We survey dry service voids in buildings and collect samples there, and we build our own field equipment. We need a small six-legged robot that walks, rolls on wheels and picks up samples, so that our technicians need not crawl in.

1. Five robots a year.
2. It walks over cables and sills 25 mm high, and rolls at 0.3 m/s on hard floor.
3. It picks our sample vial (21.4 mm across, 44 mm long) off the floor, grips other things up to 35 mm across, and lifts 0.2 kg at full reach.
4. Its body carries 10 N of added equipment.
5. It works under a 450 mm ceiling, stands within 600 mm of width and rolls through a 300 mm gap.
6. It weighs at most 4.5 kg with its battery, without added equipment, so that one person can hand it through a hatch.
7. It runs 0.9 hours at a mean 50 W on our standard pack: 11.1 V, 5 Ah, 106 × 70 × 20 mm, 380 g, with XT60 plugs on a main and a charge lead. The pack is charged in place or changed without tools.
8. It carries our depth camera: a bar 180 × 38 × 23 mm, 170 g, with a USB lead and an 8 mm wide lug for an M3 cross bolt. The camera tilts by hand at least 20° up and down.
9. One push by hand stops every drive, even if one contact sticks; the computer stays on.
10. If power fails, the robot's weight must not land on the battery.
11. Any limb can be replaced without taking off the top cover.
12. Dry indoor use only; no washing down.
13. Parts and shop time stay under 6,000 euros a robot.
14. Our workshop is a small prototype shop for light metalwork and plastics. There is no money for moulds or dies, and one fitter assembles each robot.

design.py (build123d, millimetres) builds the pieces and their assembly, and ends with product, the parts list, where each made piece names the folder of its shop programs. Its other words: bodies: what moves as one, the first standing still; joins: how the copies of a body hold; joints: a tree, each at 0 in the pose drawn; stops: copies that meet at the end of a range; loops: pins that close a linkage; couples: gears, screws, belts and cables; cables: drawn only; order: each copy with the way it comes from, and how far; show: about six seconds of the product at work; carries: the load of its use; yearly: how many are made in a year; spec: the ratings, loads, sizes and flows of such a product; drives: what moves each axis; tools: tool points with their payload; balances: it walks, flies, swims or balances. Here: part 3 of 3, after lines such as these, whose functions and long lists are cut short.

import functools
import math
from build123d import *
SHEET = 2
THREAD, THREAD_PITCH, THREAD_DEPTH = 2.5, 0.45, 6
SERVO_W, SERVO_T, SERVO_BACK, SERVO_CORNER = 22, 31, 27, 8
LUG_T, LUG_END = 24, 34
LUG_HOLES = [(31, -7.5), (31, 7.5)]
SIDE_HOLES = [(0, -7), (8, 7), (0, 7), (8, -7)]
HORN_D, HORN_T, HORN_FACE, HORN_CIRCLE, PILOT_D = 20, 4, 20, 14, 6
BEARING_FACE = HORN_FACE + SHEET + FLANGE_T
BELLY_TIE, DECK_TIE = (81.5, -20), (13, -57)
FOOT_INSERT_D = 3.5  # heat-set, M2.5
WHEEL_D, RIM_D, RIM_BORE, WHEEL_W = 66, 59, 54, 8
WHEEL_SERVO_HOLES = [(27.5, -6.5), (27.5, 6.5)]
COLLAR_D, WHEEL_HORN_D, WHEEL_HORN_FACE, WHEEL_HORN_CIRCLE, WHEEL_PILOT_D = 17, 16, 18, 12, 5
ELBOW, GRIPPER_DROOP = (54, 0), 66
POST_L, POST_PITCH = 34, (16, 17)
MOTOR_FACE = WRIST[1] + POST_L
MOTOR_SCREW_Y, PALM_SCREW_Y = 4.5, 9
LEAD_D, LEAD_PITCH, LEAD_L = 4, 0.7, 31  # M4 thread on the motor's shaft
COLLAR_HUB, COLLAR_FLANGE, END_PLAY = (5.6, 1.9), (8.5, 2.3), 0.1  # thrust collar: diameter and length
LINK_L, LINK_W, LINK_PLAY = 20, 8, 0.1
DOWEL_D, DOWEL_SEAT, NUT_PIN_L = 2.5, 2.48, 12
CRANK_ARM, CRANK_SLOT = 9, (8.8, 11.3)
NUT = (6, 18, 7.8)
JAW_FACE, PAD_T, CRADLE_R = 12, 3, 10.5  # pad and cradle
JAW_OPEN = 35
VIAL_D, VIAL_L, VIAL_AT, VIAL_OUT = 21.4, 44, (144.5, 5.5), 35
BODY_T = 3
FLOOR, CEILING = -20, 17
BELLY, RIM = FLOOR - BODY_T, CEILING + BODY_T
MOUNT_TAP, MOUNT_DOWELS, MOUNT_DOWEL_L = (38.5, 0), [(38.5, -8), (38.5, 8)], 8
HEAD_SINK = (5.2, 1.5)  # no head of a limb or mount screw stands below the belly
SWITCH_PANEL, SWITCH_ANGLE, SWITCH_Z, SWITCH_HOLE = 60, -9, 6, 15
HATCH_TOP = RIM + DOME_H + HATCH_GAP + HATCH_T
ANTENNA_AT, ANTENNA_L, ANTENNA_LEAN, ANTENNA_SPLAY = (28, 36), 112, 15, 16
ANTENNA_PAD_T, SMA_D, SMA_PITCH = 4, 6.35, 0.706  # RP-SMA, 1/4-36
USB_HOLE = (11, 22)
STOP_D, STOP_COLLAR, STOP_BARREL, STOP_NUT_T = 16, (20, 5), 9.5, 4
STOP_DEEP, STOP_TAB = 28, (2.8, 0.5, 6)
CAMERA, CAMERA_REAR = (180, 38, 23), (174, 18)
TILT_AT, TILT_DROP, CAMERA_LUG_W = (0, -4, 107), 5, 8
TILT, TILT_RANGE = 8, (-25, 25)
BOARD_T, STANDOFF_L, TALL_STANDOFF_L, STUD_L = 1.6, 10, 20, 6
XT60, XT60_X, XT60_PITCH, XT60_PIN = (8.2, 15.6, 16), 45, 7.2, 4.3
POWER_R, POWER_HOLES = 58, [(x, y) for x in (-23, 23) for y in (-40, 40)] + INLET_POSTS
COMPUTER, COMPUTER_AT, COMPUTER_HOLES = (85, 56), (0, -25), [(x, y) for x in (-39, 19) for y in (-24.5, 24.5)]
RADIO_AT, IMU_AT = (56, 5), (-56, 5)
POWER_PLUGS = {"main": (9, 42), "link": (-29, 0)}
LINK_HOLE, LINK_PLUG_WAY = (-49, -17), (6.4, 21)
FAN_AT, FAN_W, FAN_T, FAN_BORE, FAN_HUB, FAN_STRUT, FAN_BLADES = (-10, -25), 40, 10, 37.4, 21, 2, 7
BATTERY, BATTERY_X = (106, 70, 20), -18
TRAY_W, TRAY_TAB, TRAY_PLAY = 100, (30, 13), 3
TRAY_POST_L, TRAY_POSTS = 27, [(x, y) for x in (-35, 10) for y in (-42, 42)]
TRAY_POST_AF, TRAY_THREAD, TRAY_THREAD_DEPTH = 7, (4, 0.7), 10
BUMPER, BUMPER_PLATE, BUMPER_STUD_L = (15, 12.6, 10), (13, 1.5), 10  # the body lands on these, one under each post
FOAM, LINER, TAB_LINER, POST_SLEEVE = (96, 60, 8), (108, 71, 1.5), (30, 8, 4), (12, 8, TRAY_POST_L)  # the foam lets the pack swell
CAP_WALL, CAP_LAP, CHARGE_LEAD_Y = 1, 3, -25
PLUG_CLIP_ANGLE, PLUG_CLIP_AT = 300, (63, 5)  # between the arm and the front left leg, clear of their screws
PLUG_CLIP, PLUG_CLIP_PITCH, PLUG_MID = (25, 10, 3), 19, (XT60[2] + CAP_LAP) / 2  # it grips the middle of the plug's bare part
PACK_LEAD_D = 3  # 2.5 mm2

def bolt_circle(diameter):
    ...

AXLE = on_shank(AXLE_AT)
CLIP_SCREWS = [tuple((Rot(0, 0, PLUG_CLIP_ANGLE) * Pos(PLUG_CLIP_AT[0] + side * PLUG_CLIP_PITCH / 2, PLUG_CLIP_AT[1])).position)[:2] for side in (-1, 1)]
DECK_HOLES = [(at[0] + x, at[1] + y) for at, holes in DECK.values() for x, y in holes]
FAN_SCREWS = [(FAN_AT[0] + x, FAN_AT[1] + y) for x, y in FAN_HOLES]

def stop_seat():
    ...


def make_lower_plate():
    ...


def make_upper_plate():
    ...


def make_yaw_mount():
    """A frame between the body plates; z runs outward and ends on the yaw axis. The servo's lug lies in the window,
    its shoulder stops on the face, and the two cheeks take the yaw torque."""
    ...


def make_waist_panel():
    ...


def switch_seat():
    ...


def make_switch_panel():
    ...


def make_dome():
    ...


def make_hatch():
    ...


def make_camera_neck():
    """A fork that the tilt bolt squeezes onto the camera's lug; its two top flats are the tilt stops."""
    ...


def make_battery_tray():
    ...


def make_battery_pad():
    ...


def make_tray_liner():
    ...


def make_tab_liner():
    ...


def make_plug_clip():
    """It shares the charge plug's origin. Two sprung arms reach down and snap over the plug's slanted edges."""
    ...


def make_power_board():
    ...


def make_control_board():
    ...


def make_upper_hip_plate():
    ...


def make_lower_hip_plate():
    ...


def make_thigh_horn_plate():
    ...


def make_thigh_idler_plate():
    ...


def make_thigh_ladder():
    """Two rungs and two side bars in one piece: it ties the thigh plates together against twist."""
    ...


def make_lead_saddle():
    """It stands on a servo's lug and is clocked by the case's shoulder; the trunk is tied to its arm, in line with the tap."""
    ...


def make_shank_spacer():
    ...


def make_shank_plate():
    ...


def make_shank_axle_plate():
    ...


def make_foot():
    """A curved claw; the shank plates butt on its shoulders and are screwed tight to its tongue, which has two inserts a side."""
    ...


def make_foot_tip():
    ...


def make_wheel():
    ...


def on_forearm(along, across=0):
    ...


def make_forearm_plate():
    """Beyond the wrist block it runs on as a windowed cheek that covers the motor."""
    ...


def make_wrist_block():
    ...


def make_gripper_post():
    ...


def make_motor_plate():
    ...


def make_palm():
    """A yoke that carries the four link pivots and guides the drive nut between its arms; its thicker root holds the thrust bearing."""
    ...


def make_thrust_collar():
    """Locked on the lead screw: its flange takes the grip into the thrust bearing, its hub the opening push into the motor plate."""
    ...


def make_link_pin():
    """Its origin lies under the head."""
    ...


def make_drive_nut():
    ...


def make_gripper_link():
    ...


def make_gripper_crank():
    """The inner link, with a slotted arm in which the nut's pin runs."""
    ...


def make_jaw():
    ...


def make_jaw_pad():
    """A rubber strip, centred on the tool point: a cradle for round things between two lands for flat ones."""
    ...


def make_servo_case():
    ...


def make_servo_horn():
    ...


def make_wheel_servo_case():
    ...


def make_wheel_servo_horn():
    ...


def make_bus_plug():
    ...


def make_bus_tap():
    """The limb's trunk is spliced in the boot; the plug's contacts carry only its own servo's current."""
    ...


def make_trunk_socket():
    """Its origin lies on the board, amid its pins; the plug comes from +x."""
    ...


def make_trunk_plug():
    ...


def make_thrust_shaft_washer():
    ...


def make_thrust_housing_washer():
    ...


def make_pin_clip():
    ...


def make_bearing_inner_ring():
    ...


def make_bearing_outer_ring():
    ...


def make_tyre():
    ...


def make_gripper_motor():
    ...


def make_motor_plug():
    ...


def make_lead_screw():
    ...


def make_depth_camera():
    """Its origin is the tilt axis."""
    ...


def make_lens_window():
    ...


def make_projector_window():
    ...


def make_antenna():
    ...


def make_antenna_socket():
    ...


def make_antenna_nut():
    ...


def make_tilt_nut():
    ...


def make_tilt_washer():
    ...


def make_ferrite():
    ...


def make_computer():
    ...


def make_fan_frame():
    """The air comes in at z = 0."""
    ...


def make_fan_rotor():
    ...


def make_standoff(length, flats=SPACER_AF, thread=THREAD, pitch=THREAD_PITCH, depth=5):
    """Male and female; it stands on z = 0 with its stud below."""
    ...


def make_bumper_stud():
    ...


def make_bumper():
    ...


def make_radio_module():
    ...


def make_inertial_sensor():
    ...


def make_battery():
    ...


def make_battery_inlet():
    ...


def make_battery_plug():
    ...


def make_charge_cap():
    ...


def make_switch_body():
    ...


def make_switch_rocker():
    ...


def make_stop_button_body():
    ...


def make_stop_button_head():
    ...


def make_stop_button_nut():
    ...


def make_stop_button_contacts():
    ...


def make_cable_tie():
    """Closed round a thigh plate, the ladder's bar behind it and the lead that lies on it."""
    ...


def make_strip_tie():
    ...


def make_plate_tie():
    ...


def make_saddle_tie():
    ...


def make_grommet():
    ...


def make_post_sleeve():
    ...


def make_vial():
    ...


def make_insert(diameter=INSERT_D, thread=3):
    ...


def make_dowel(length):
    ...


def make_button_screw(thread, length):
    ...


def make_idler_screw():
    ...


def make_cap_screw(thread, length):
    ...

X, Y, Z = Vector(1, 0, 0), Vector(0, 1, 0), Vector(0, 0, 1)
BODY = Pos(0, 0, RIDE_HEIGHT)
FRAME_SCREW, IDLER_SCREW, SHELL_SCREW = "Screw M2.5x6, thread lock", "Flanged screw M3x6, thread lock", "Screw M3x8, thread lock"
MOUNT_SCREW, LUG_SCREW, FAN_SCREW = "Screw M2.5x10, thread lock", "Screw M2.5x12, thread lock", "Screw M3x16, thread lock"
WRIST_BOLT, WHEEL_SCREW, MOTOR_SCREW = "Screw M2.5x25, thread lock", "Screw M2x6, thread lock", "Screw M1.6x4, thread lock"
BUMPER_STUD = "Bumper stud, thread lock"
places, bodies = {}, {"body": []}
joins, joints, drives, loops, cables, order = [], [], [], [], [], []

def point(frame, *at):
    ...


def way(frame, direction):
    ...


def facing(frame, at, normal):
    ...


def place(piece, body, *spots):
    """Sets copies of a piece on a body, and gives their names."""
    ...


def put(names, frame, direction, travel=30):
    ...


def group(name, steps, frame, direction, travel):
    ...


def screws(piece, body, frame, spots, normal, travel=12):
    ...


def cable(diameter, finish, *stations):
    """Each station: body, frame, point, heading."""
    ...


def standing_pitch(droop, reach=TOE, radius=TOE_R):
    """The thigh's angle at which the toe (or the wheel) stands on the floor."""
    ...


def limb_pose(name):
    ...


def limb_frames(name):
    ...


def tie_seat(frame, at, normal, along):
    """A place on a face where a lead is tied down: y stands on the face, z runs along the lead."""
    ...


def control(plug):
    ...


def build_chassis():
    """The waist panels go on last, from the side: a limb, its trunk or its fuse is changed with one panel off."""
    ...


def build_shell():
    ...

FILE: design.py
def build_belly():
    """The pack is changed without tools: its plugs are pulled and the four bumpers that hold the tray are unscrewed.
    A landing goes from them straight up the posts, past the tray and the pack."""
    floor = BELLY - TRAY_POST_L
    pad = place("Battery pad", "body", BODY * Pos(BATTERY_X, 0, BELLY - FOAM[2]))
    tab = Plane.YZ.offset(-BATTERY[0] / 2 - TRAY_PLAY).location * Pos(0, TRAY_TAB[1] - SHEET - TAB_LINER[1] / 2)
    liners = (place("Tray liner", "body", BODY * Pos(BATTERY_X, 0, floor))
              + place("Tab liner", "body", *[BODY * Pos(BATTERY_X, 0, floor) * Rot(0, 0, turn) * tab for turn in (0, 180)]))
    feet = [BODY * Pos(*post, floor - SHEET) for post in TRAY_POSTS]
    posts = place("Tray post", "body", *[facing(BODY, (*post, BELLY), -Z) for post in TRAY_POSTS])
    sleeves = place("Post sleeve", "body", *[BODY * Pos(*post, floor) for post in TRAY_POSTS])
    tray = place("Battery tray", "body", BODY * Pos(BATTERY_X, 0, floor - SHEET))
    battery = place("Battery", "body", BODY * Pos(BATTERY_X, 0, floor + LINER[2]))
    plug = place("Battery plug", "body", BATTERY_PLUG)
    joins.extend([[*pad, *battery, "glue"], *[[soft, *tray, "glue"] for soft in liners]])
    joins.append([*plug, "Battery inlet-1", "press"])  # held by its sprung contacts
    charge_plug, cap = place("Charge plug", "body", CHARGE_PLUG), place("Charge cap", "body", CHARGE_PLUG)
    clip = place("Plug clip", "body", CHARGE_PLUG)
    joins.extend([[*cap, *charge_plug, "press"], [*charge_plug, *clip, "snap"]])  # both let go by hand
    order.extend([put(clip, BODY, -Z),
                  screws(FRAME_SCREW, "body", CHARGE_PLUG, [(side * PLUG_CLIP_PITCH / 2, -XT60[1] / 2, -PLUG_MID) for side in (-1, 1)], Y),
                  put(posts, BODY, -Z), put(sleeves, BODY, -Z), *group("pack", [{"put": battery}, put(pad, BODY, Z)], BODY, -Z, 30),
                  *group("tray", [{"put": tray}, put(liners[:1], BODY, Z), put(liners[1:], BODY, Z)], BODY, -Z, 30),
                  *[put(place(BUMPER_STUD, "body", foot) + place("Bumper", "body", foot), BODY, -Z) for foot in feet], put(plug, BODY, -Z),
                  put(charge_plug, BODY, -Z, 15), put(cap, CHARGE_PLUG, Z, 15)])


def wire_body():
    def fixed(at, to, frame=BODY):
        return "body", frame, at, to

    def usb(socket):
        return COMPUTER[0] / 2 + 1, COMPUTER_AT[1] + 18.5 * socket, COMPUTER_TOP + 7.5

    # The pack's leads loop level into the side of their plug, well above the bumpers; the charge leads are as thick, and loop round to the plug in its clip.
    end, level = BATTERY_X + BATTERY[0] / 2, BELLY - 14
    for side, finish in ((-1, "black rubber"), (1, "red rubber")):
        cable(PACK_LEAD_D, finish, fixed((end, 26 - 2 * side, level), X), fixed((48, 26 - 2 * side, level), X), fixed((63.5 - 2.5 * side, 13 + side, level), -Y),
              fixed((XT60_X + XT60[0] / 2, side * XT60_PITCH / 2, level), -X))
        cable(PACK_LEAD_D, finish, fixed((end, CHARGE_LEAD_Y + 2 * side, level + 3), X),
              fixed((end + 15 + 2 * side, CHARGE_LEAD_Y - 12 + side, level + 2 - 2 * side), -Y),
              fixed((0, side * XT60_PITCH / 2, -XT60[2]), Z, CHARGE_PLUG))
    for side in (-1, 1):
        cable(1.4, "red rubber", fixed((POWER_PLUGS["main"][0] + 1.25 * side, POWER_PLUGS["main"][1], POWER_TOP), Z),
              fixed((11 + side, 30, 9 + side), (0.2, -1, 0)), fixed((24, 21 + side, 9 + side), X), fixed((36 - side, 38, 7 + 2 * side), (0.3, 1, 0)),
              fixed((0, 2.5 * side, -18), Z, MAIN_SWITCH))
    cable(3, "black rubber", fixed((*POWER_PLUGS["link"], POWER_TOP), Z), fixed((-39, -8.5, 4.3), (-6, -5, 1)), fixed((*LINK_HOLE, CEILING), Z),
          fixed((-48, -17, 45), Z), fixed((-40, 14, 68), (1, 3, 0)), fixed(control("link"), -Z))
    cable(3, "black rubber", fixed(control("computer"), Z), fixed((-22, 13, 59), (2, -1, 4)), fixed((-11, 6, 65), (9, -5, -2)),
          fixed((-2, COMPUTER_AT[1] + 24.5, COMPUTER_TOP + 8.5), -Z))
    cable(1.2, "red rubber", fixed((0, FAN_W / 2, FAN_T - 1), Y, FAN), fixed((-7, 6, 38), (1, 1, 4)), fixed((-2, 10, 45), (1, 1, 0)), fixed(control("fan"), -Z))
    cable(2, "black rubber", fixed(control("imu"), Z), fixed((5, 26, 46), -X), fixed((-30, 22, 42), (-3, -1, -1)),
          fixed((IMU_AT[0] + 6, IMU_AT[1] + 4, MODULE_TOP - 1.7), -X))
    cable(2.5, "black rubber", fixed((*RADIO_AT, MODULE_TOP), Z), fixed((67, 11, 64), (1, -0.2, 0)), fixed((78, 0, 55), (-1, -3, -3)), fixed((64, *usb(1)[1:]), -X), fixed(usb(1), -X))
    # The hatch's four leads lie in loops, so that it can be lifted a hand's breadth to reach their plugs.
    cable(2.5, "black rubber", fixed((-4.4, -6.65, -STOP_DEEP - STOP_TAB[2]), -Z, STOP_BUTTON), fixed((-10, 40, 54), (-0.6, -1, 0)),
          fixed((-12, 22, 64), (0.5, -1, 0.5)), fixed((6, 19, 68), (1, 0.8, 0)), fixed((11, 40, 57), (0, 1, -0.7)), fixed((7.5, 51, 42), -Z), fixed(control("stop"), -Z))
    for side in (-1, 1):
        cable(1.2, "grey rubber", fixed((RADIO_AT[0] + 4 * side, RADIO_AT[1] + 5, MODULE_TOP), Z), fixed((38 + 3 * side, -12, 72 + 2 * side), (-1, -1, 0)),
              fixed((-5, -32 - 3 * side, 74 + 2 * side), -X), fixed((-32 + 10 * side, -8, 75 + 2 * side), (0.3 + 0.3 * side, 1, 0)),
              fixed((side * ANTENNA_AT[0], ANTENNA_AT[1], HATCH_TOP - ANTENNA_PAD_T - 8), Z))
    cable(3.5, "black rubber", ("camera", HEAD, (-14, CAMERA[1] / 2 - TILT_AT[1], 12), Y), fixed((-14, 0, 0), X, FERRITE), fixed((14, 0, 0), X, FERRITE),
          fixed((24, 56, 106), (1, -1, 0.3)), fixed((23, 43, 110), (-1, -1, 0.3)), fixed((15, 33, 108), (-1, -2, -1)), fixed((*USB_HOLE, HATCH_TOP - 1), (-1, -3, -4)),
          fixed((-12, 0, 84), (-1, -0.5, 0)), fixed((-44, -24, 80), -Y), fixed((0, -48, 80), X), fixed((55, -38, 73), (3, 1, -1)),
          fixed((72, -28, 61), (0, 0.3, -1)), fixed((58, *usb(0)[1:]), -X), fixed(usb(0), -X))


BUS_FINISH = "#d9d2dc plastic"
SUNK, POWER_LEVEL, MODULE_TOP = BELLY + HEAD_SINK[1], FLOOR + STANDOFF_L, RIM + STANDOFF_L + 5
POWER_TOP, DECK_TOP, COMPUTER_TOP = POWER_LEVEL + BOARD_T, RIM + STANDOFF_L + BOARD_T, RIM + TALL_STANDOFF_L + BOARD_T
GRIPPER = limb_frames("arm")[3] * Pos(ELBOW[0], 0, ELBOW[1]) * Rot(0, GRIPPER_DROOP, 0)
MOTOR = GRIPPER * Pos(MOTOR_FACE, 0, 0) * Plane.YZ.location
GRIP_RANGE = [round(CRANK_ARM * math.tan(angle), 2) for angle in (-math.asin((JAW_FACE - PAD_T) / LINK_L), math.radians(JAW_OPEN))]
HEAD = BODY * Pos(*TILT_AT) * Rot(-TILT, 0, 0)
FERRITE = BODY * Pos(0, 46, HATCH_TOP + 9) * Rot(0, 0, 45) * Rot(0, 12, 0)
CHARGE_PLUG = BODY * Rot(0, 0, PLUG_CLIP_ANGLE) * Plane(
    (PLUG_CLIP_AT[0], PLUG_CLIP_AT[1] - PLUG_MID, BELLY - PLUG_CLIP[2] - XT60[1] / 2), x_dir=-X, z_dir=-Y).location
BATTERY_PLUG = BODY * Pos(XT60_X, 0, POWER_LEVEL - XT60[2])
MAIN_SWITCH, STOP_BUTTON = BODY * Rot(0, 0, SWITCH_PANEL) * switch_seat(), BODY * stop_seat()
FAN, DECK_SEAT = BODY * Pos(*FAN_AT, RIM), tie_seat(BODY, (*DECK_TIE, RIM), Z, -Y)
VIAL = GRIPPER * Pos(VIAL_AT[0], 0, VIAL_AT[1])

build_chassis()
build_shell()
build_belly()
wire_body()
# The vial is only pinched between the pads and is let go by opening the jaws
order.append(put(place("Vial", "vial", VIAL), GRIPPER, Z, VIAL_OUT))
joints.append({"name": "vial", "type": "slide", "on": "arm shank", "moves": "vial", "at": point(VIAL, 0, 0, 0), "axis": way(GRIPPER, Z),
               "range": [0, VIAL_OUT], "comes_out": True, "holds_by": ["Jaw pad-1", "Vial-1"]})


def copies(piece, shape):
    return [spot * shape for spot in places[piece]]


if __name__ == "__main__":
    assembly = Compound(children=[
        *copies("Lower plate", make_lower_plate()),  # Lower plate
        *copies("Upper plate", make_upper_plate()),  # Upper plate
        *copies("Yaw mount", make_yaw_mount()),  # Yaw mount
        *copies("Waist panel", make_waist_panel()),  # Waist panel
        *copies("Switch panel", make_switch_panel()),  # Switch panel
        *copies("Dome", make_dome()),  # Dome
        *copies("Hatch", make_hatch()),  # Hatch
        *copies("Camera neck", make_camera_neck()),  # Camera neck
        *copies("Battery tray", make_battery_tray()),  # Battery tray
        *copies("Battery pad", make_battery_pad()),  # Battery pad
        *copies("Tray liner", make_tray_liner()),  # Tray liner
        *copies("Tab liner", make_tab_liner()),  # Tab liner
        *copies("Plug clip", make_plug_clip()),  # Plug clip
        *copies("Power board", make_power_board()),  # Power board
        *copies("Control board", make_control_board()),  # Control board
        *copies("Upper hip plate", make_upper_hip_plate()),  # Upper hip plate
        *copies("Lower hip plate", make_lower_hip_plate()),  # Lower hip plate
        *copies("Thigh horn plate", make_thigh_horn_plate()),  # Thigh horn plate
        *copies("Thigh idler plate", make_thigh_idler_plate()),  # Thigh idler plate
        *copies("Thigh ladder", make_thigh_ladder()),  # Thigh ladder
        *copies("Lead saddle", make_lead_saddle()),  # Lead saddle
        *copies("Shank plate", make_shank_plate()),  # Shank plate
        *copies("Shank axle plate", make_shank_axle_plate()),  # Shank axle plate
        *copies("Shank spacer", make_shank_spacer()),  # Shank spacer
        *copies("Foot", make_foot()),  # Foot
        *copies("Foot tip", make_foot_tip()),  # Foot tip
        *copies("Wheel", make_wheel()),  # Wheel
        *copies("Forearm plate", make_forearm_plate()),  # Forearm plate
        *copies("Wrist block", make_wrist_block()),  # Wrist block
        *copies("Gripper post", make_gripper_post()),  # Gripper post
        *copies("Motor plate", make_motor_plate()),  # Motor plate
        *copies("Palm", make_palm()),  # Palm
        *copies("Thrust collar", make_thrust_collar()),  # Thrust collar
        *copies("Drive nut", make_drive_nut()),  # Drive nut
        *copies("Gripper link", make_gripper_link()),  # Gripper link
        *copies("Gripper crank", make_gripper_crank()),  # Gripper crank
        *copies("Link pin", make_link_pin()),  # Link pin
        *copies("Jaw", make_jaw()),  # Jaw
        *copies("Jaw pad", make_jaw_pad()),  # Jaw pad
        *copies("Servo case", make_servo_case()),  # Servo case
        *copies("Servo horn", make_servo_horn()),  # Servo horn
        *copies("Wheel servo case", make_wheel_servo_case()),  # Wheel servo case
        *copies("Wheel servo horn", make_wheel_servo_horn()),  # Wheel servo horn
        *copies("Gripper motor", make_gripper_motor()),  # Gripper motor
        *copies("Lead screw", make_lead_screw()),  # Lead screw
        *copies("Motor plug", make_motor_plug()),  # Motor plug
        *copies("Thrust shaft washer", make_thrust_shaft_washer()),  # Thrust shaft washer
        *copies("Thrust housing washer", make_thrust_housing_washer()),  # Thrust housing washer
        *copies("Bearing inner ring", make_bearing_inner_ring()),  # Bearing inner ring
        *copies("Bearing outer ring", make_bearing_outer_ring()),  # Bearing outer ring
        *copies("Tyre", make_tyre()),  # Tyre
        *copies("Bus plug", make_bus_plug()),  # Bus plug
        *copies("Bus tap", make_bus_tap()),  # Bus tap
        *copies("Trunk socket", make_trunk_socket()),  # Trunk socket
        *copies("Trunk plug", make_trunk_plug()),  # Trunk plug
        *copies("Grommet", make_grommet()),  # Grommet
        *copies("Post sleeve", make_post_sleeve()),  # Post sleeve
        *copies("Cable tie", make_cable_tie()),  # Cable tie
        *copies("Strip tie", make_strip_tie()),  # Strip tie
        *copies("Plate tie", make_plate_tie()),  # Plate tie
        *copies("Saddle tie", make_saddle_tie()),  # Saddle tie
        *copies("Depth camera", make_depth_camera()),  # Depth camera
        *copies("Lens window", make_lens_window()),  # Lens window
        *copies("Projector window", make_projector_window()),  # Projector window
        *copies("Ferrite", make_ferrite()),  # Ferrite
        *copies("Antenna", make_antenna()),  # Antenna
        *copies("Antenna socket", make_antenna_socket()),  # Antenna socket
        *copies("Antenna nut", make_antenna_nut()),  # Antenna nut
        *copies("Computer", make_computer()),  # Computer
        *copies("Fan frame", make_fan_frame()),  # Fan frame
        *copies("Fan rotor", make_fan_rotor()),  # Fan rotor
        *copies("Radio module", make_radio_module()),  # Radio module
        *copies("Inertial sensor", make_inertial_sensor()),  # Inertial sensor
        *copies("Battery", make_battery()),  # Battery
        *copies("Battery inlet", make_battery_inlet()),  # Battery inlet
        *copies("Battery plug", make_battery_plug()),  # Battery plug
        *copies("Vial", make_vial()),  # Vial
        *copies("Insert", make_insert()),  # Insert
        *copies("Foot insert", make_insert(FOOT_INSERT_D, THREAD)),  # Foot insert
        *copies("Tilt washer", make_tilt_washer()),  # Tilt washer
        *copies("Tilt nut", make_tilt_nut()),  # Tilt nut
        *copies("Charge plug", make_battery_plug()),  # Charge plug
        *copies("Charge cap", make_charge_cap()),  # Charge cap
        *copies("Main switch", make_switch_body()),  # Main switch
        *copies("Main switch rocker", make_switch_rocker()),  # Main switch rocker
        *copies("Stop button body", make_stop_button_body()),  # Stop button body
        *copies("Stop button head", make_stop_button_head()),  # Stop button head
        *copies("Stop button nut", make_stop_button_nut()),  # Stop button nut
        *copies("Stop button contacts", make_stop_button_contacts()),  # Stop button contacts
        *copies("Board standoff", make_standoff(STANDOFF_L)),  # Board standoff
        *copies("Tall standoff", make_standoff(TALL_STANDOFF_L)),  # Tall standoff
        *copies("Tray post", make_standoff(TRAY_POST_L, TRAY_POST_AF, *TRAY_THREAD, TRAY_THREAD_DEPTH)),  # Tray post
        *copies(BUMPER_STUD, make_bumper_stud()),  # Bumper stud, thread lock
        *copies("Bumper", make_bumper()),  # Bumper
        *copies("Pin clip", make_pin_clip()),  # Pin clip
        *copies("Nut pin", make_dowel(NUT_PIN_L)),  # Nut pin
        *copies("Mount dowel", make_dowel(MOUNT_DOWEL_L)),  # Mount dowel
        *copies(MOUNT_SCREW, make_button_screw(2.5, 10)),  # Screw M2.5x10, thread lock
        *copies(LUG_SCREW, make_button_screw(2.5, 12)),  # Screw M2.5x12, thread lock
        *copies(FAN_SCREW, make_button_screw(3, 16)),  # Screw M3x16, thread lock
        *copies(WRIST_BOLT, make_button_screw(2.5, 25)),  # Screw M2.5x25, thread lock

        *copies(WHEEL_SCREW, make_cap_screw(2, 6)),  # Screw M2x6, thread lock
        *copies(MOTOR_SCREW, make_cap_screw(1.6, 4)),  # Screw M1.6x4, thread lock
        *copies("Panel screw", make_button_screw(2.9, 9.5)),  # Panel screw
        *copies("Tilt bolt", make_cap_screw(3, 22)),  # Tilt bolt
        *copies(FRAME_SCREW, make_button_screw(2.5, 6)),  # Screw M2.5x6, thread lock
        *copies(IDLER_SCREW, make_idler_screw()),  # Flanged screw M3x6, thread lock
        *copies(SHELL_SCREW, make_button_screw(3, 8)),  # Screw M3x8, thread lock
    ])


# ---------------------------------------------------------------- product
def made(name, material, finish, **more):
    return {name: {"folder": name.lower().replace(" ", "_"), "material": material, "finish": finish, **more}}


def unit(name, material, finish, grams, **more):
    return {"bought": name, "material": material, "finish": finish, "grams": grams, **more}


def thread(start, direction, depth=THREAD_DEPTH, d=THREAD, pitch=THREAD_PITCH, male=False):
    return {"male": male, "d": d, "pitch": pitch, "from": list(start), "to": list(Vector(start) + direction * depth)}


def spacer_threads(length):
    return [thread((0, 0, 0), Z), thread((0, 0, length), -Z)]


def standoff_threads(length, d=THREAD, pitch=THREAD_PITCH, depth=5):
    return [thread((0, 0, 0), -Z, STUD_L, d, pitch, True), thread((0, 0, length), -Z, depth, d, pitch)]


def lug_threads(holes):
    return [thread((x, y, side * LUG_T / 2), -Z * side) for x, y in holes for side in (-1, 1)]


def stance(**limbs):
    """Joint values that bring limbs to (yaw, thigh above level, knee bend)."""
    return {f"{name} {axis}": round(goal - now, 1) for name, pose in limbs.items()
            for axis, goal, now in zip(("yaw", "pitch", "knee"), pose, limb_pose(name))}


def stride(swings, lift=0):
    return stance(**{name: (swing, limb_pose(name)[1] + lift, limb_pose(name)[2]) for name, swing in swings.items()})


def step(swings, meanwhile):
    """Legs are lifted, swung and set down."""
    return [{"move": {**stride(swings, STEP_LIFT), **meanwhile}, "seconds": 0.4}, {"move": stride(swings), "seconds": 0.2}]


def onto_wheel(name, yaw):
    """The shank is tucked in before the thigh comes down, so that the toe clears the floor."""
    poses = ((TUCK_PITCH, TUCK_BEND, 0.25), (0, TUCK_BEND, 0.3), (ROLL_PITCH, ROLL_BEND, 0.15))
    return [{"move": stance(**{name: (yaw, pitch, bend)}), "seconds": seconds} for pitch, bend, seconds in poses]


PLATE, BENT = "aluminium 6061-T6", "aluminium 5052-H32"
BRIGHT, DARK = "aluminium", "#26282e anodised aluminium"
LEG_SERVO = "serial bus servo 45 x 22 x 31, 11.1 V, 2.7 A and 4.7 N m stall, 47 rpm, steel gears 270:1, 12-bit magnetic encoder"
WHEEL_SERVO = "serial bus servo 41 x 20 x 24, endless turning, 11.1 V, 0.8 A and 0.76 N m stall, 104 rpm, magnetic encoder"
GRIPPER_MOTOR = "micro metal gear motor N20 high power, 12 V, 0.75 A and 0.07 N m stall, 520 rpm, with encoder, suppressor and M4 lead screw shaft"
BEARING = "flanged ball bearing MF105ZZ 5 x 10 x 4"
DEPTH_CAMERA = "structured-light depth camera bar 180 mm, USB 5 V 2.5 W"
SWITCH = "miniature snap-in switch with rocker, bezel 16.6, 3 A 30 V DC"
STOP = "emergency stop button 16 mm, 24 mm mushroom head, latching, twist release, 2 NC, 3 A 30 V DC"
THRUST_BEARING = "miniature thrust ball bearing F4-9M, 4 x 9 x 4"
RUBBER_FOOT = "rubber foot with stud 15 x 10, M4 x 10, 9 kg"
AXIAL_FAN = "brushless cooling fan 40 x 40 x 10, 5 V 0.9 W, 11 m3/h"
PICK_DROOP = 90 - GRIPPER_DROOP  # jaws straight down
PICK_PITCH = standing_pitch(PICK_DROOP, on_forearm(*VIAL_AT), VIAL_D / 2)
STEP_LIFT, TUCK_PITCH, TUCK_BEND = 15, 60, 110
ROLL_DROOP = 112  # shank folded under, the axle 54 behind the knee; in turns the wheels are torque-limited, not speed-held
ROLL_PITCH = standing_pitch(ROLL_DROOP, AXLE, WHEEL_D / 2)
ROLL_BEND = ROLL_PITCH + ROLL_DROOP

product = {
    "name": "Six-legged wheel-leg robot with a gripper limb",
    "yearly": 5,
    "pieces": {
        **made("Lower plate", PLATE, BRIGHT, threads=[*[thread((*hole, 0), Z, BODY_T) for hole in POWER_HOLES + CLIP_SCREWS],
                                                      *[thread((*hole, 0), Z, BODY_T, *TRAY_THREAD) for hole in TRAY_POSTS]]),
        **made("Upper plate", PLATE, BRIGHT, threads=[*[thread((*hole, 0), Z, BODY_T) for hole in DECK_HOLES],
                                                      *[thread((*hole, 0), Z, BODY_T, 3, 0.5) for hole in FAN_SCREWS]]),
        **made("Yaw mount", PLATE, DARK),
        **made("Waist panel", "PA12", "black plastic"),
        **made("Switch panel", "PA12", "black plastic"),
        **made("Dome", "PA12", "white paint"),
        **made("Hatch", "PA12", "white paint"),
        **made("Camera neck", "PA12", "black plastic"),
        **made("Battery tray", BENT, DARK),
        **made("Battery pad", "foam", "black foam"),
        **made("Tray liner", "rubber NR", "black rubber"),
        **made("Tab liner", "foam", "black foam"),
        **made("Plug clip", "PA12", "black plastic"),
        **made("Power board", "FR4", "green plastic"),
        **made("Control board", "FR4", "green plastic"),
        **made("Upper hip plate", BENT, DARK),
        **made("Lower hip plate", BENT, DARK),
        **made("Thigh horn plate", PLATE, DARK),
        **made("Thigh idler plate", PLATE, DARK),
        **made("Thigh ladder", PLATE, BRIGHT),
        **made("Lead saddle", PLATE, DARK),
        **made("Shank plate", PLATE, BRIGHT),
        **made("Shank axle plate", PLATE, BRIGHT),
        **made("Shank spacer", PLATE, BRIGHT, threads=spacer_threads(LUG_T)),
        **made("Foot", "PA12", "#47515c plastic"),
        **made("Foot tip", "rubber NR", "#23282e rubber"),
        **made("Wheel", "PA12", "black plastic"),
        **made("Forearm plate", PLATE, DARK),
        **made("Wrist block", PLATE, DARK),
        **made("Gripper post", PLATE, BRIGHT, threads=spacer_threads(POST_L)),
        **made("Motor plate", PLATE, DARK),
        **made("Palm", PLATE, "#565e70 anodised aluminium"),
        **made("Thrust collar", "brass C360", "brass", threads=[thread((0, 0, 0), Z, COLLAR_HUB[1] + COLLAR_FLANGE[1], LEAD_D, LEAD_PITCH)]),
        **made("Drive nut", "brass C360", "brass", threads=[thread((-NUT[0] / 2, 0, 0), X, NUT[0], LEAD_D, LEAD_PITCH)]),
        **made("Gripper link", PLATE, "#7d889c anodised aluminium"),
        **made("Gripper crank", PLATE, "#7d889c anodised aluminium"),
        **made("Link pin", "stainless steel 303", "stainless steel"),
        **made("Jaw", "PA12", "#8496a5 plastic"),
        **made("Jaw pad", "rubber NR", "#23282e rubber"),
        "Servo case": unit(LEG_SERVO, "aluminium", "black plastic", 68, threads=[
            *lug_threads(LUG_HOLES), thread((0, 0, 0.2 - BEARING_FACE), Z, 7, 3, 0.5),
            *[thread((x, side * SERVO_W / 2, z), -Y * side) for x, z in SIDE_HOLES for side in (-1, 1)]]),
        "Servo horn": unit(LEG_SERVO, "aluminium", DARK, 7, threads=[thread((*hole, HORN_FACE), -Z, HORN_T) for hole in bolt_circle(HORN_CIRCLE)]),
        "Wheel servo case": unit(WHEEL_SERVO, "aluminium", "black plastic", 32, threads=lug_threads(WHEEL_SERVO_HOLES)),
        "Wheel servo horn": unit(WHEEL_SERVO, "aluminium", DARK, 4,
                                 threads=[thread((*hole, WHEEL_HORN_FACE), -Z, 3.5, 2, 0.4) for hole in bolt_circle(WHEEL_HORN_CIRCLE)]),
        "Gripper motor": unit(GRIPPER_MOTOR, "steel", "zinc steel", 11, threads=[thread((s * MOTOR_SCREW_Y, 0, 0), -Z, 3, 1.6, 0.35) for s in (-1, 1)]),
        "Lead screw": unit(GRIPPER_MOTOR, "steel", "steel", 3, threads=[thread((0, 0, SHEET), Z, LEAD_L - SHEET, LEAD_D, LEAD_PITCH, True)]),
        "Motor plug": unit("keyed crimp plug JST ZH, 6 poles at 1.5 mm, 1 A", "pa6", "white plastic", 0.1),
        "Thrust shaft washer": unit(THRUST_BEARING, "steel", "steel", 0.7),
        "Thrust housing washer": unit(THRUST_BEARING, "steel", "steel", 0.4),
        "Bearing inner ring": unit(BEARING, "steel", "steel", 0.5),
        "Bearing outer ring": unit(BEARING, "steel", "steel", 0.9),
        "Tyre": unit("silicone tyre 66 x 8, grooved inside, stretched on its rim", "silicone", "black rubber", 6),
        "Bus plug": unit("keyed crimp plug, 3 poles at 2.5 mm, 3 A", "pa6", "white plastic", 0.3),
        "Bus tap": unit("keyed crimp plug, 3 poles at 2.5 mm, 3 A, spliced onto the trunk in a shrink boot", "pa6", "black plastic", 0.8),
        "Trunk socket": unit("side-entry board header JST S3P-VH, 3 poles at 3.96 mm, 10 A", "pa6", "white plastic", 1.2),
        "Trunk plug": unit("keyed latching crimp plug JST VHR-3N, 3 poles at 3.96 mm, 10 A", "pa6", "white plastic", 1.3),
        "Grommet": unit("open grommet, slit, EPDM, bore 7, for a 10 mm hole in 3 mm plate", "rubber EPDM", "black rubber", 0.5),
        "Post sleeve": unit("silicone sleeving 8 x 12, cut to 27", "silicone", "black rubber", 2),
        "Cable tie": unit("nylon zip tie 2.5 wide, closed on a flat bar", "pa6", "white plastic", 0.2),
        "Strip tie": unit("nylon zip tie 2.5 wide, closed on a 22 mm strip", "pa6", "black plastic", 0.2),
        "Plate tie": unit("nylon zip tie 2.5 wide, closed through a plate", "pa6", "black plastic", 0.1),
        "Saddle tie": unit("nylon zip tie 2.5 wide, closed on a saddle", "pa6", "black plastic", 0.1),
        "Depth camera": unit(DEPTH_CAMERA, "abs", "#1c2633 plastic", 168),
        "Lens window": unit(DEPTH_CAMERA, "acrylic", "#9fb0cc plastic", 1),
        "Projector window": unit(DEPTH_CAMERA, "acrylic", "#c4dbe6 plastic", 0.3),
        "Ferrite": unit("clip-on ferrite bead for a 3.5 mm cable", "ferrite in pa6", "black plastic", 12),
        "Antenna": unit("rod antenna 2.4 GHz, RP-SMA", "tpe", "white plastic", 12, threads=[thread((0, 0, 0), Z, 6, SMA_D, SMA_PITCH)]),
        "Antenna socket": unit("RP-SMA bulkhead socket with pigtail", "brass", "brass", 3, threads=[thread((0, 0, 0), Z, 11, SMA_D, SMA_PITCH, True)]),
        "Antenna nut": unit("SMA panel nut 1/4-36", "brass", "nickel", 0.4, threads=[thread((0, 0, 0), Z, 2, SMA_D, SMA_PITCH)]),
        "Computer": unit("single-board computer 85 x 56, 5 V 7 W, with heat sink", "FR4", "green plastic", 65),
        "Fan frame": unit(AXIAL_FAN, "pbt, glass-filled", "black plastic", 9.9),
        "Fan rotor": unit(AXIAL_FAN, "pbt, glass-filled, on a steel ring magnet", "dark grey plastic", 6.8),
        "Radio module": unit("Wi-Fi module, USB 5 V 1.5 W, two antenna ports", "FR4", "blue plastic", 6),
        "Inertial sensor": unit("nine-axis inertial sensor module, I2C, 3.3 V", "FR4", "blue plastic", 3),
        "Battery": unit("lithium polymer battery pack 3S, 11.1 V 5 Ah, 55 Wh, with protection, cell balancer and thermistor", "lithium polymer", "#1b2350 plastic", 380),
        "Battery inlet": unit("XT60 board connector, male, 30 A", "pa6", "#c9a81e plastic", 3.5),
        "Battery plug": unit("XT60 plug, female, 30 A", "pa6", "#c9a81e plastic", 4),
        "Charge plug": unit("XT60 plug on the pack's charge lead, 30 A", "pa6", "#c9a81e plastic", 4),
        "Charge cap": unit("insulating push-on cap for an XT60 plug", "silicone", "#c9a81e rubber", 0.7),
        "Main switch": unit(SWITCH, "pa6", "black plastic", 2),
        "Main switch rocker": unit(SWITCH, "pc", "black plastic", 0.6),
        "Stop button body": unit(STOP, "pa6", "black plastic", 5, threads=[thread((0, 0, -0.5), -Z, STOP_BARREL - 0.5, STOP_D, 1, True)]),
        "Stop button head": unit(STOP, "pa6", "red plastic", 4),
        "Stop button nut": unit(STOP, "pa6", "grey plastic", 1.5, threads=[thread((0, 0, 0), -Z, STOP_NUT_T, STOP_D, 1)]),
        "Stop button contacts": unit(STOP, "pa6", "grey plastic", 5),
        "Board standoff": unit("male-female hexagon standoff M2.5 x 10 + 6, 5 across flats, brass", "brass", "brass", 1.87, threads=standoff_threads(STANDOFF_L)),
        "Tall standoff": unit("male-female hexagon standoff M2.5 x 20 + 6, 5 across flats, brass", "brass", "brass", 3.7, threads=standoff_threads(TALL_STANDOFF_L)),
        "Tray post": unit("male-female hexagon standoff M4 x 27 + 6, 7 across flats, brass", "brass", "brass", 9.2,
                          threads=standoff_threads(TRAY_POST_L, *TRAY_THREAD, TRAY_THREAD_DEPTH)),  # its stud is locked for good
        BUMPER_STUD: unit(RUBBER_FOOT, "zinc steel", "zinc steel", 2.39,
                          threads=[thread((0, 0, 0), Z, BUMPER_STUD_L, *TRAY_THREAD, True)]),  # a weak grade of lock, undone by hand
        "Bumper": unit(RUBBER_FOOT, "rubber", "black rubber", 1.53),
        IDLER_SCREW: unit("flanged button head socket screw M3 x 6, ISO 7380-2, 10.9", "steel", "blackened steel", 0.6,
                          threads=[thread((0, 0, 0), -Z, 6, 3, 0.5, True)]),
        "Vial": unit("sample vial 21.4 x 44", "pp", "white plastic", 10, prop=True),
        "Insert": {"bought": "INSERT M3x5.7"},
        "Foot insert": {"bought": "INSERT M2.5x5.7"},
        "Pin clip": {"bought": "DIN6799 2.3"},
        "Mount dowel": {"bought": "ISO2338 2.5x8"},
        "Nut pin": {"bought": "ISO2338 2.5x12"},
        FRAME_SCREW: {"bought": "ISO7380 M2.5x6"},
        MOUNT_SCREW: {"bought": "ISO7380 M2.5x10"},
        LUG_SCREW: {"bought": "ISO7380 M2.5x12"},
        FAN_SCREW: {"bought": "ISO7380 M3x16"},
        WRIST_BOLT: {"bought": "ISO7380 M2.5x25"},
        SHELL_SCREW: {"bought": "ISO7380 M3x8"},
        WHEEL_SCREW: {"bought": "ISO4762 M2x6"},
        MOTOR_SCREW: {"bought": "ISO4762 M1.6x4"},
        "Panel screw": {"bought": "TAPPING 2.9x9.5"},
        "Tilt bolt": {"bought": "ISO4762 M3x22"},
        "Tilt washer": {"bought": "ISO7089 M3"},
        "Tilt nut": {"bought": "ISO10511 M3"},
    },
    "bodies": bodies,
    "joins": joins,
    "joints": joints,
    "loops": loops,
    "couples": [{"follows": "lead screw", "drive": "grip", "ratio": -360 / LEAD_PITCH, "between": ["Lead screw-1", "Drive nut-1"]}],
    "stops": [{"joint": "camera tilt", "at": limit - TILT, "between": ["Depth camera-1", "Camera neck-1"]} for limit in TILT_RANGE],
    "drives": drives,
    "tools": [{"on": "Jaw-1", "at": point(GRIPPER, VIAL_AT[0], JAW_FACE, 0), "payload_kg": 0.2}],
    "balances": True,
    # Supply: the 11.1 V 5 Ah pack feeds the power board through the XT60 (30 A, 60 A in bursts).
    # Servo rail, 11.1 V, 3.2 A mean and 16 A at the peak of a stride: a 30 A blade fuse, a 30 A relay and three MOSFETs, in series.
    #   It carries 24 A for good (one limb stalled, 8.9 A, and 3 A in each other), and all drives stalled (52 A) for the fuse's second.
    #   The fuse is drawn through the side, with the waist panel at +x off.
    # Stop: one contact of the latching button feeds the relay's coil, the other the MOSFETs' gate driver; either alone cuts every drive,
    #   and so does the main switch. Its lead plugs into the control board, and both channels go down the link cable.
    #   After a stop the servos wake without torque, until the computer starts them.
    # Six three-wire trunks (ground, rail, bus), each behind a 10 A fuse and a 10 A JST VH plug: AWG 16 to the yaw servo, AWG 20 beyond.
    #   Plug and fuse holder lie at the board's rim, behind the waist panel beside the limb.
    #   Each servo, with its own driver, encoder and overload cut-off, taps the trunk by a 3 A plug that carries only its own 2.7 A.
    # Logic rail, 11.1 V 1.7 A: from ahead of the blade fuse through a 3 A fuse, the main switch and the link cable to the control board;
    #   it stays on at a stop.
    # 5 V 3 A: the control board's converter feeds the fan (0.18 A) and the computer, whose USB sockets feed the camera and the radio.
    # 3.3 V 0.1 A: bus controller, inertial sensor (I2C lead) and the gripper's encoder.
    # Gripper motor: the control board's bridge on the servo rail behind a 2 A fuse, by a six-wire lead with the encoder. It is limited
    #   to 0.24 A both ways (45 N closing, 28 N opening), and pull-downs keep it off while the controller is blank or in reset.
    #   Only to back out of a stall, for half a turn, a line of its own lifts the limit to 0.76 A: three times the torque that made the stall.
    #   It homes at a crawl on the open end, where the cranks' slots end, so nothing between the jaws shifts the count.
    # The pack is charged in place, by a second, capped pair of leads behind its protection; all four leads are 2.5 mm2 and bear the full 24 A.
    # The boards' other leads end in keyed plugs that are not drawn
    "cables": cables,
    "order": order,
    "show": [
        {"move": stance(arm=(25, PICK_PITCH, PICK_PITCH + PICK_DROOP)), "seconds": 0.5},
        {"move": {"grip": 3}, "seconds": 0.5},
        {"move": {"grip": 0}, "seconds": 0.5},
        *step({"rear left": -40, "rear right": 40}, stance(arm=(0, 90, 85))),
        *step({"front left": -45}, {}),
        *step({"front right": 30, "rear left": -40}, stride({"front left": -35, "rear right": 30})),
        *onto_wheel("front left", -60), *onto_wheel("front right", 60),
        *step({"rear left": 10, "rear right": -10}, {}),
        *onto_wheel("rear", 0),
        {"move": stance(**{"rear left": (60, 90, 95), "rear right": (-60, 90, 95)}), "seconds": 0.4},
        {"move": {"front left wheel": 720, "front right wheel": 720, "rear wheel": -720, "rear yaw": -15}, "seconds": 1.3, "steady": True},
    ],
    "carries": [{"on": ["Upper plate-1"], "newtons": 10}],
    "spec": {"grams": 4000, "volts": 11.1, "watts": 50, "run_hours": 0.9},
}
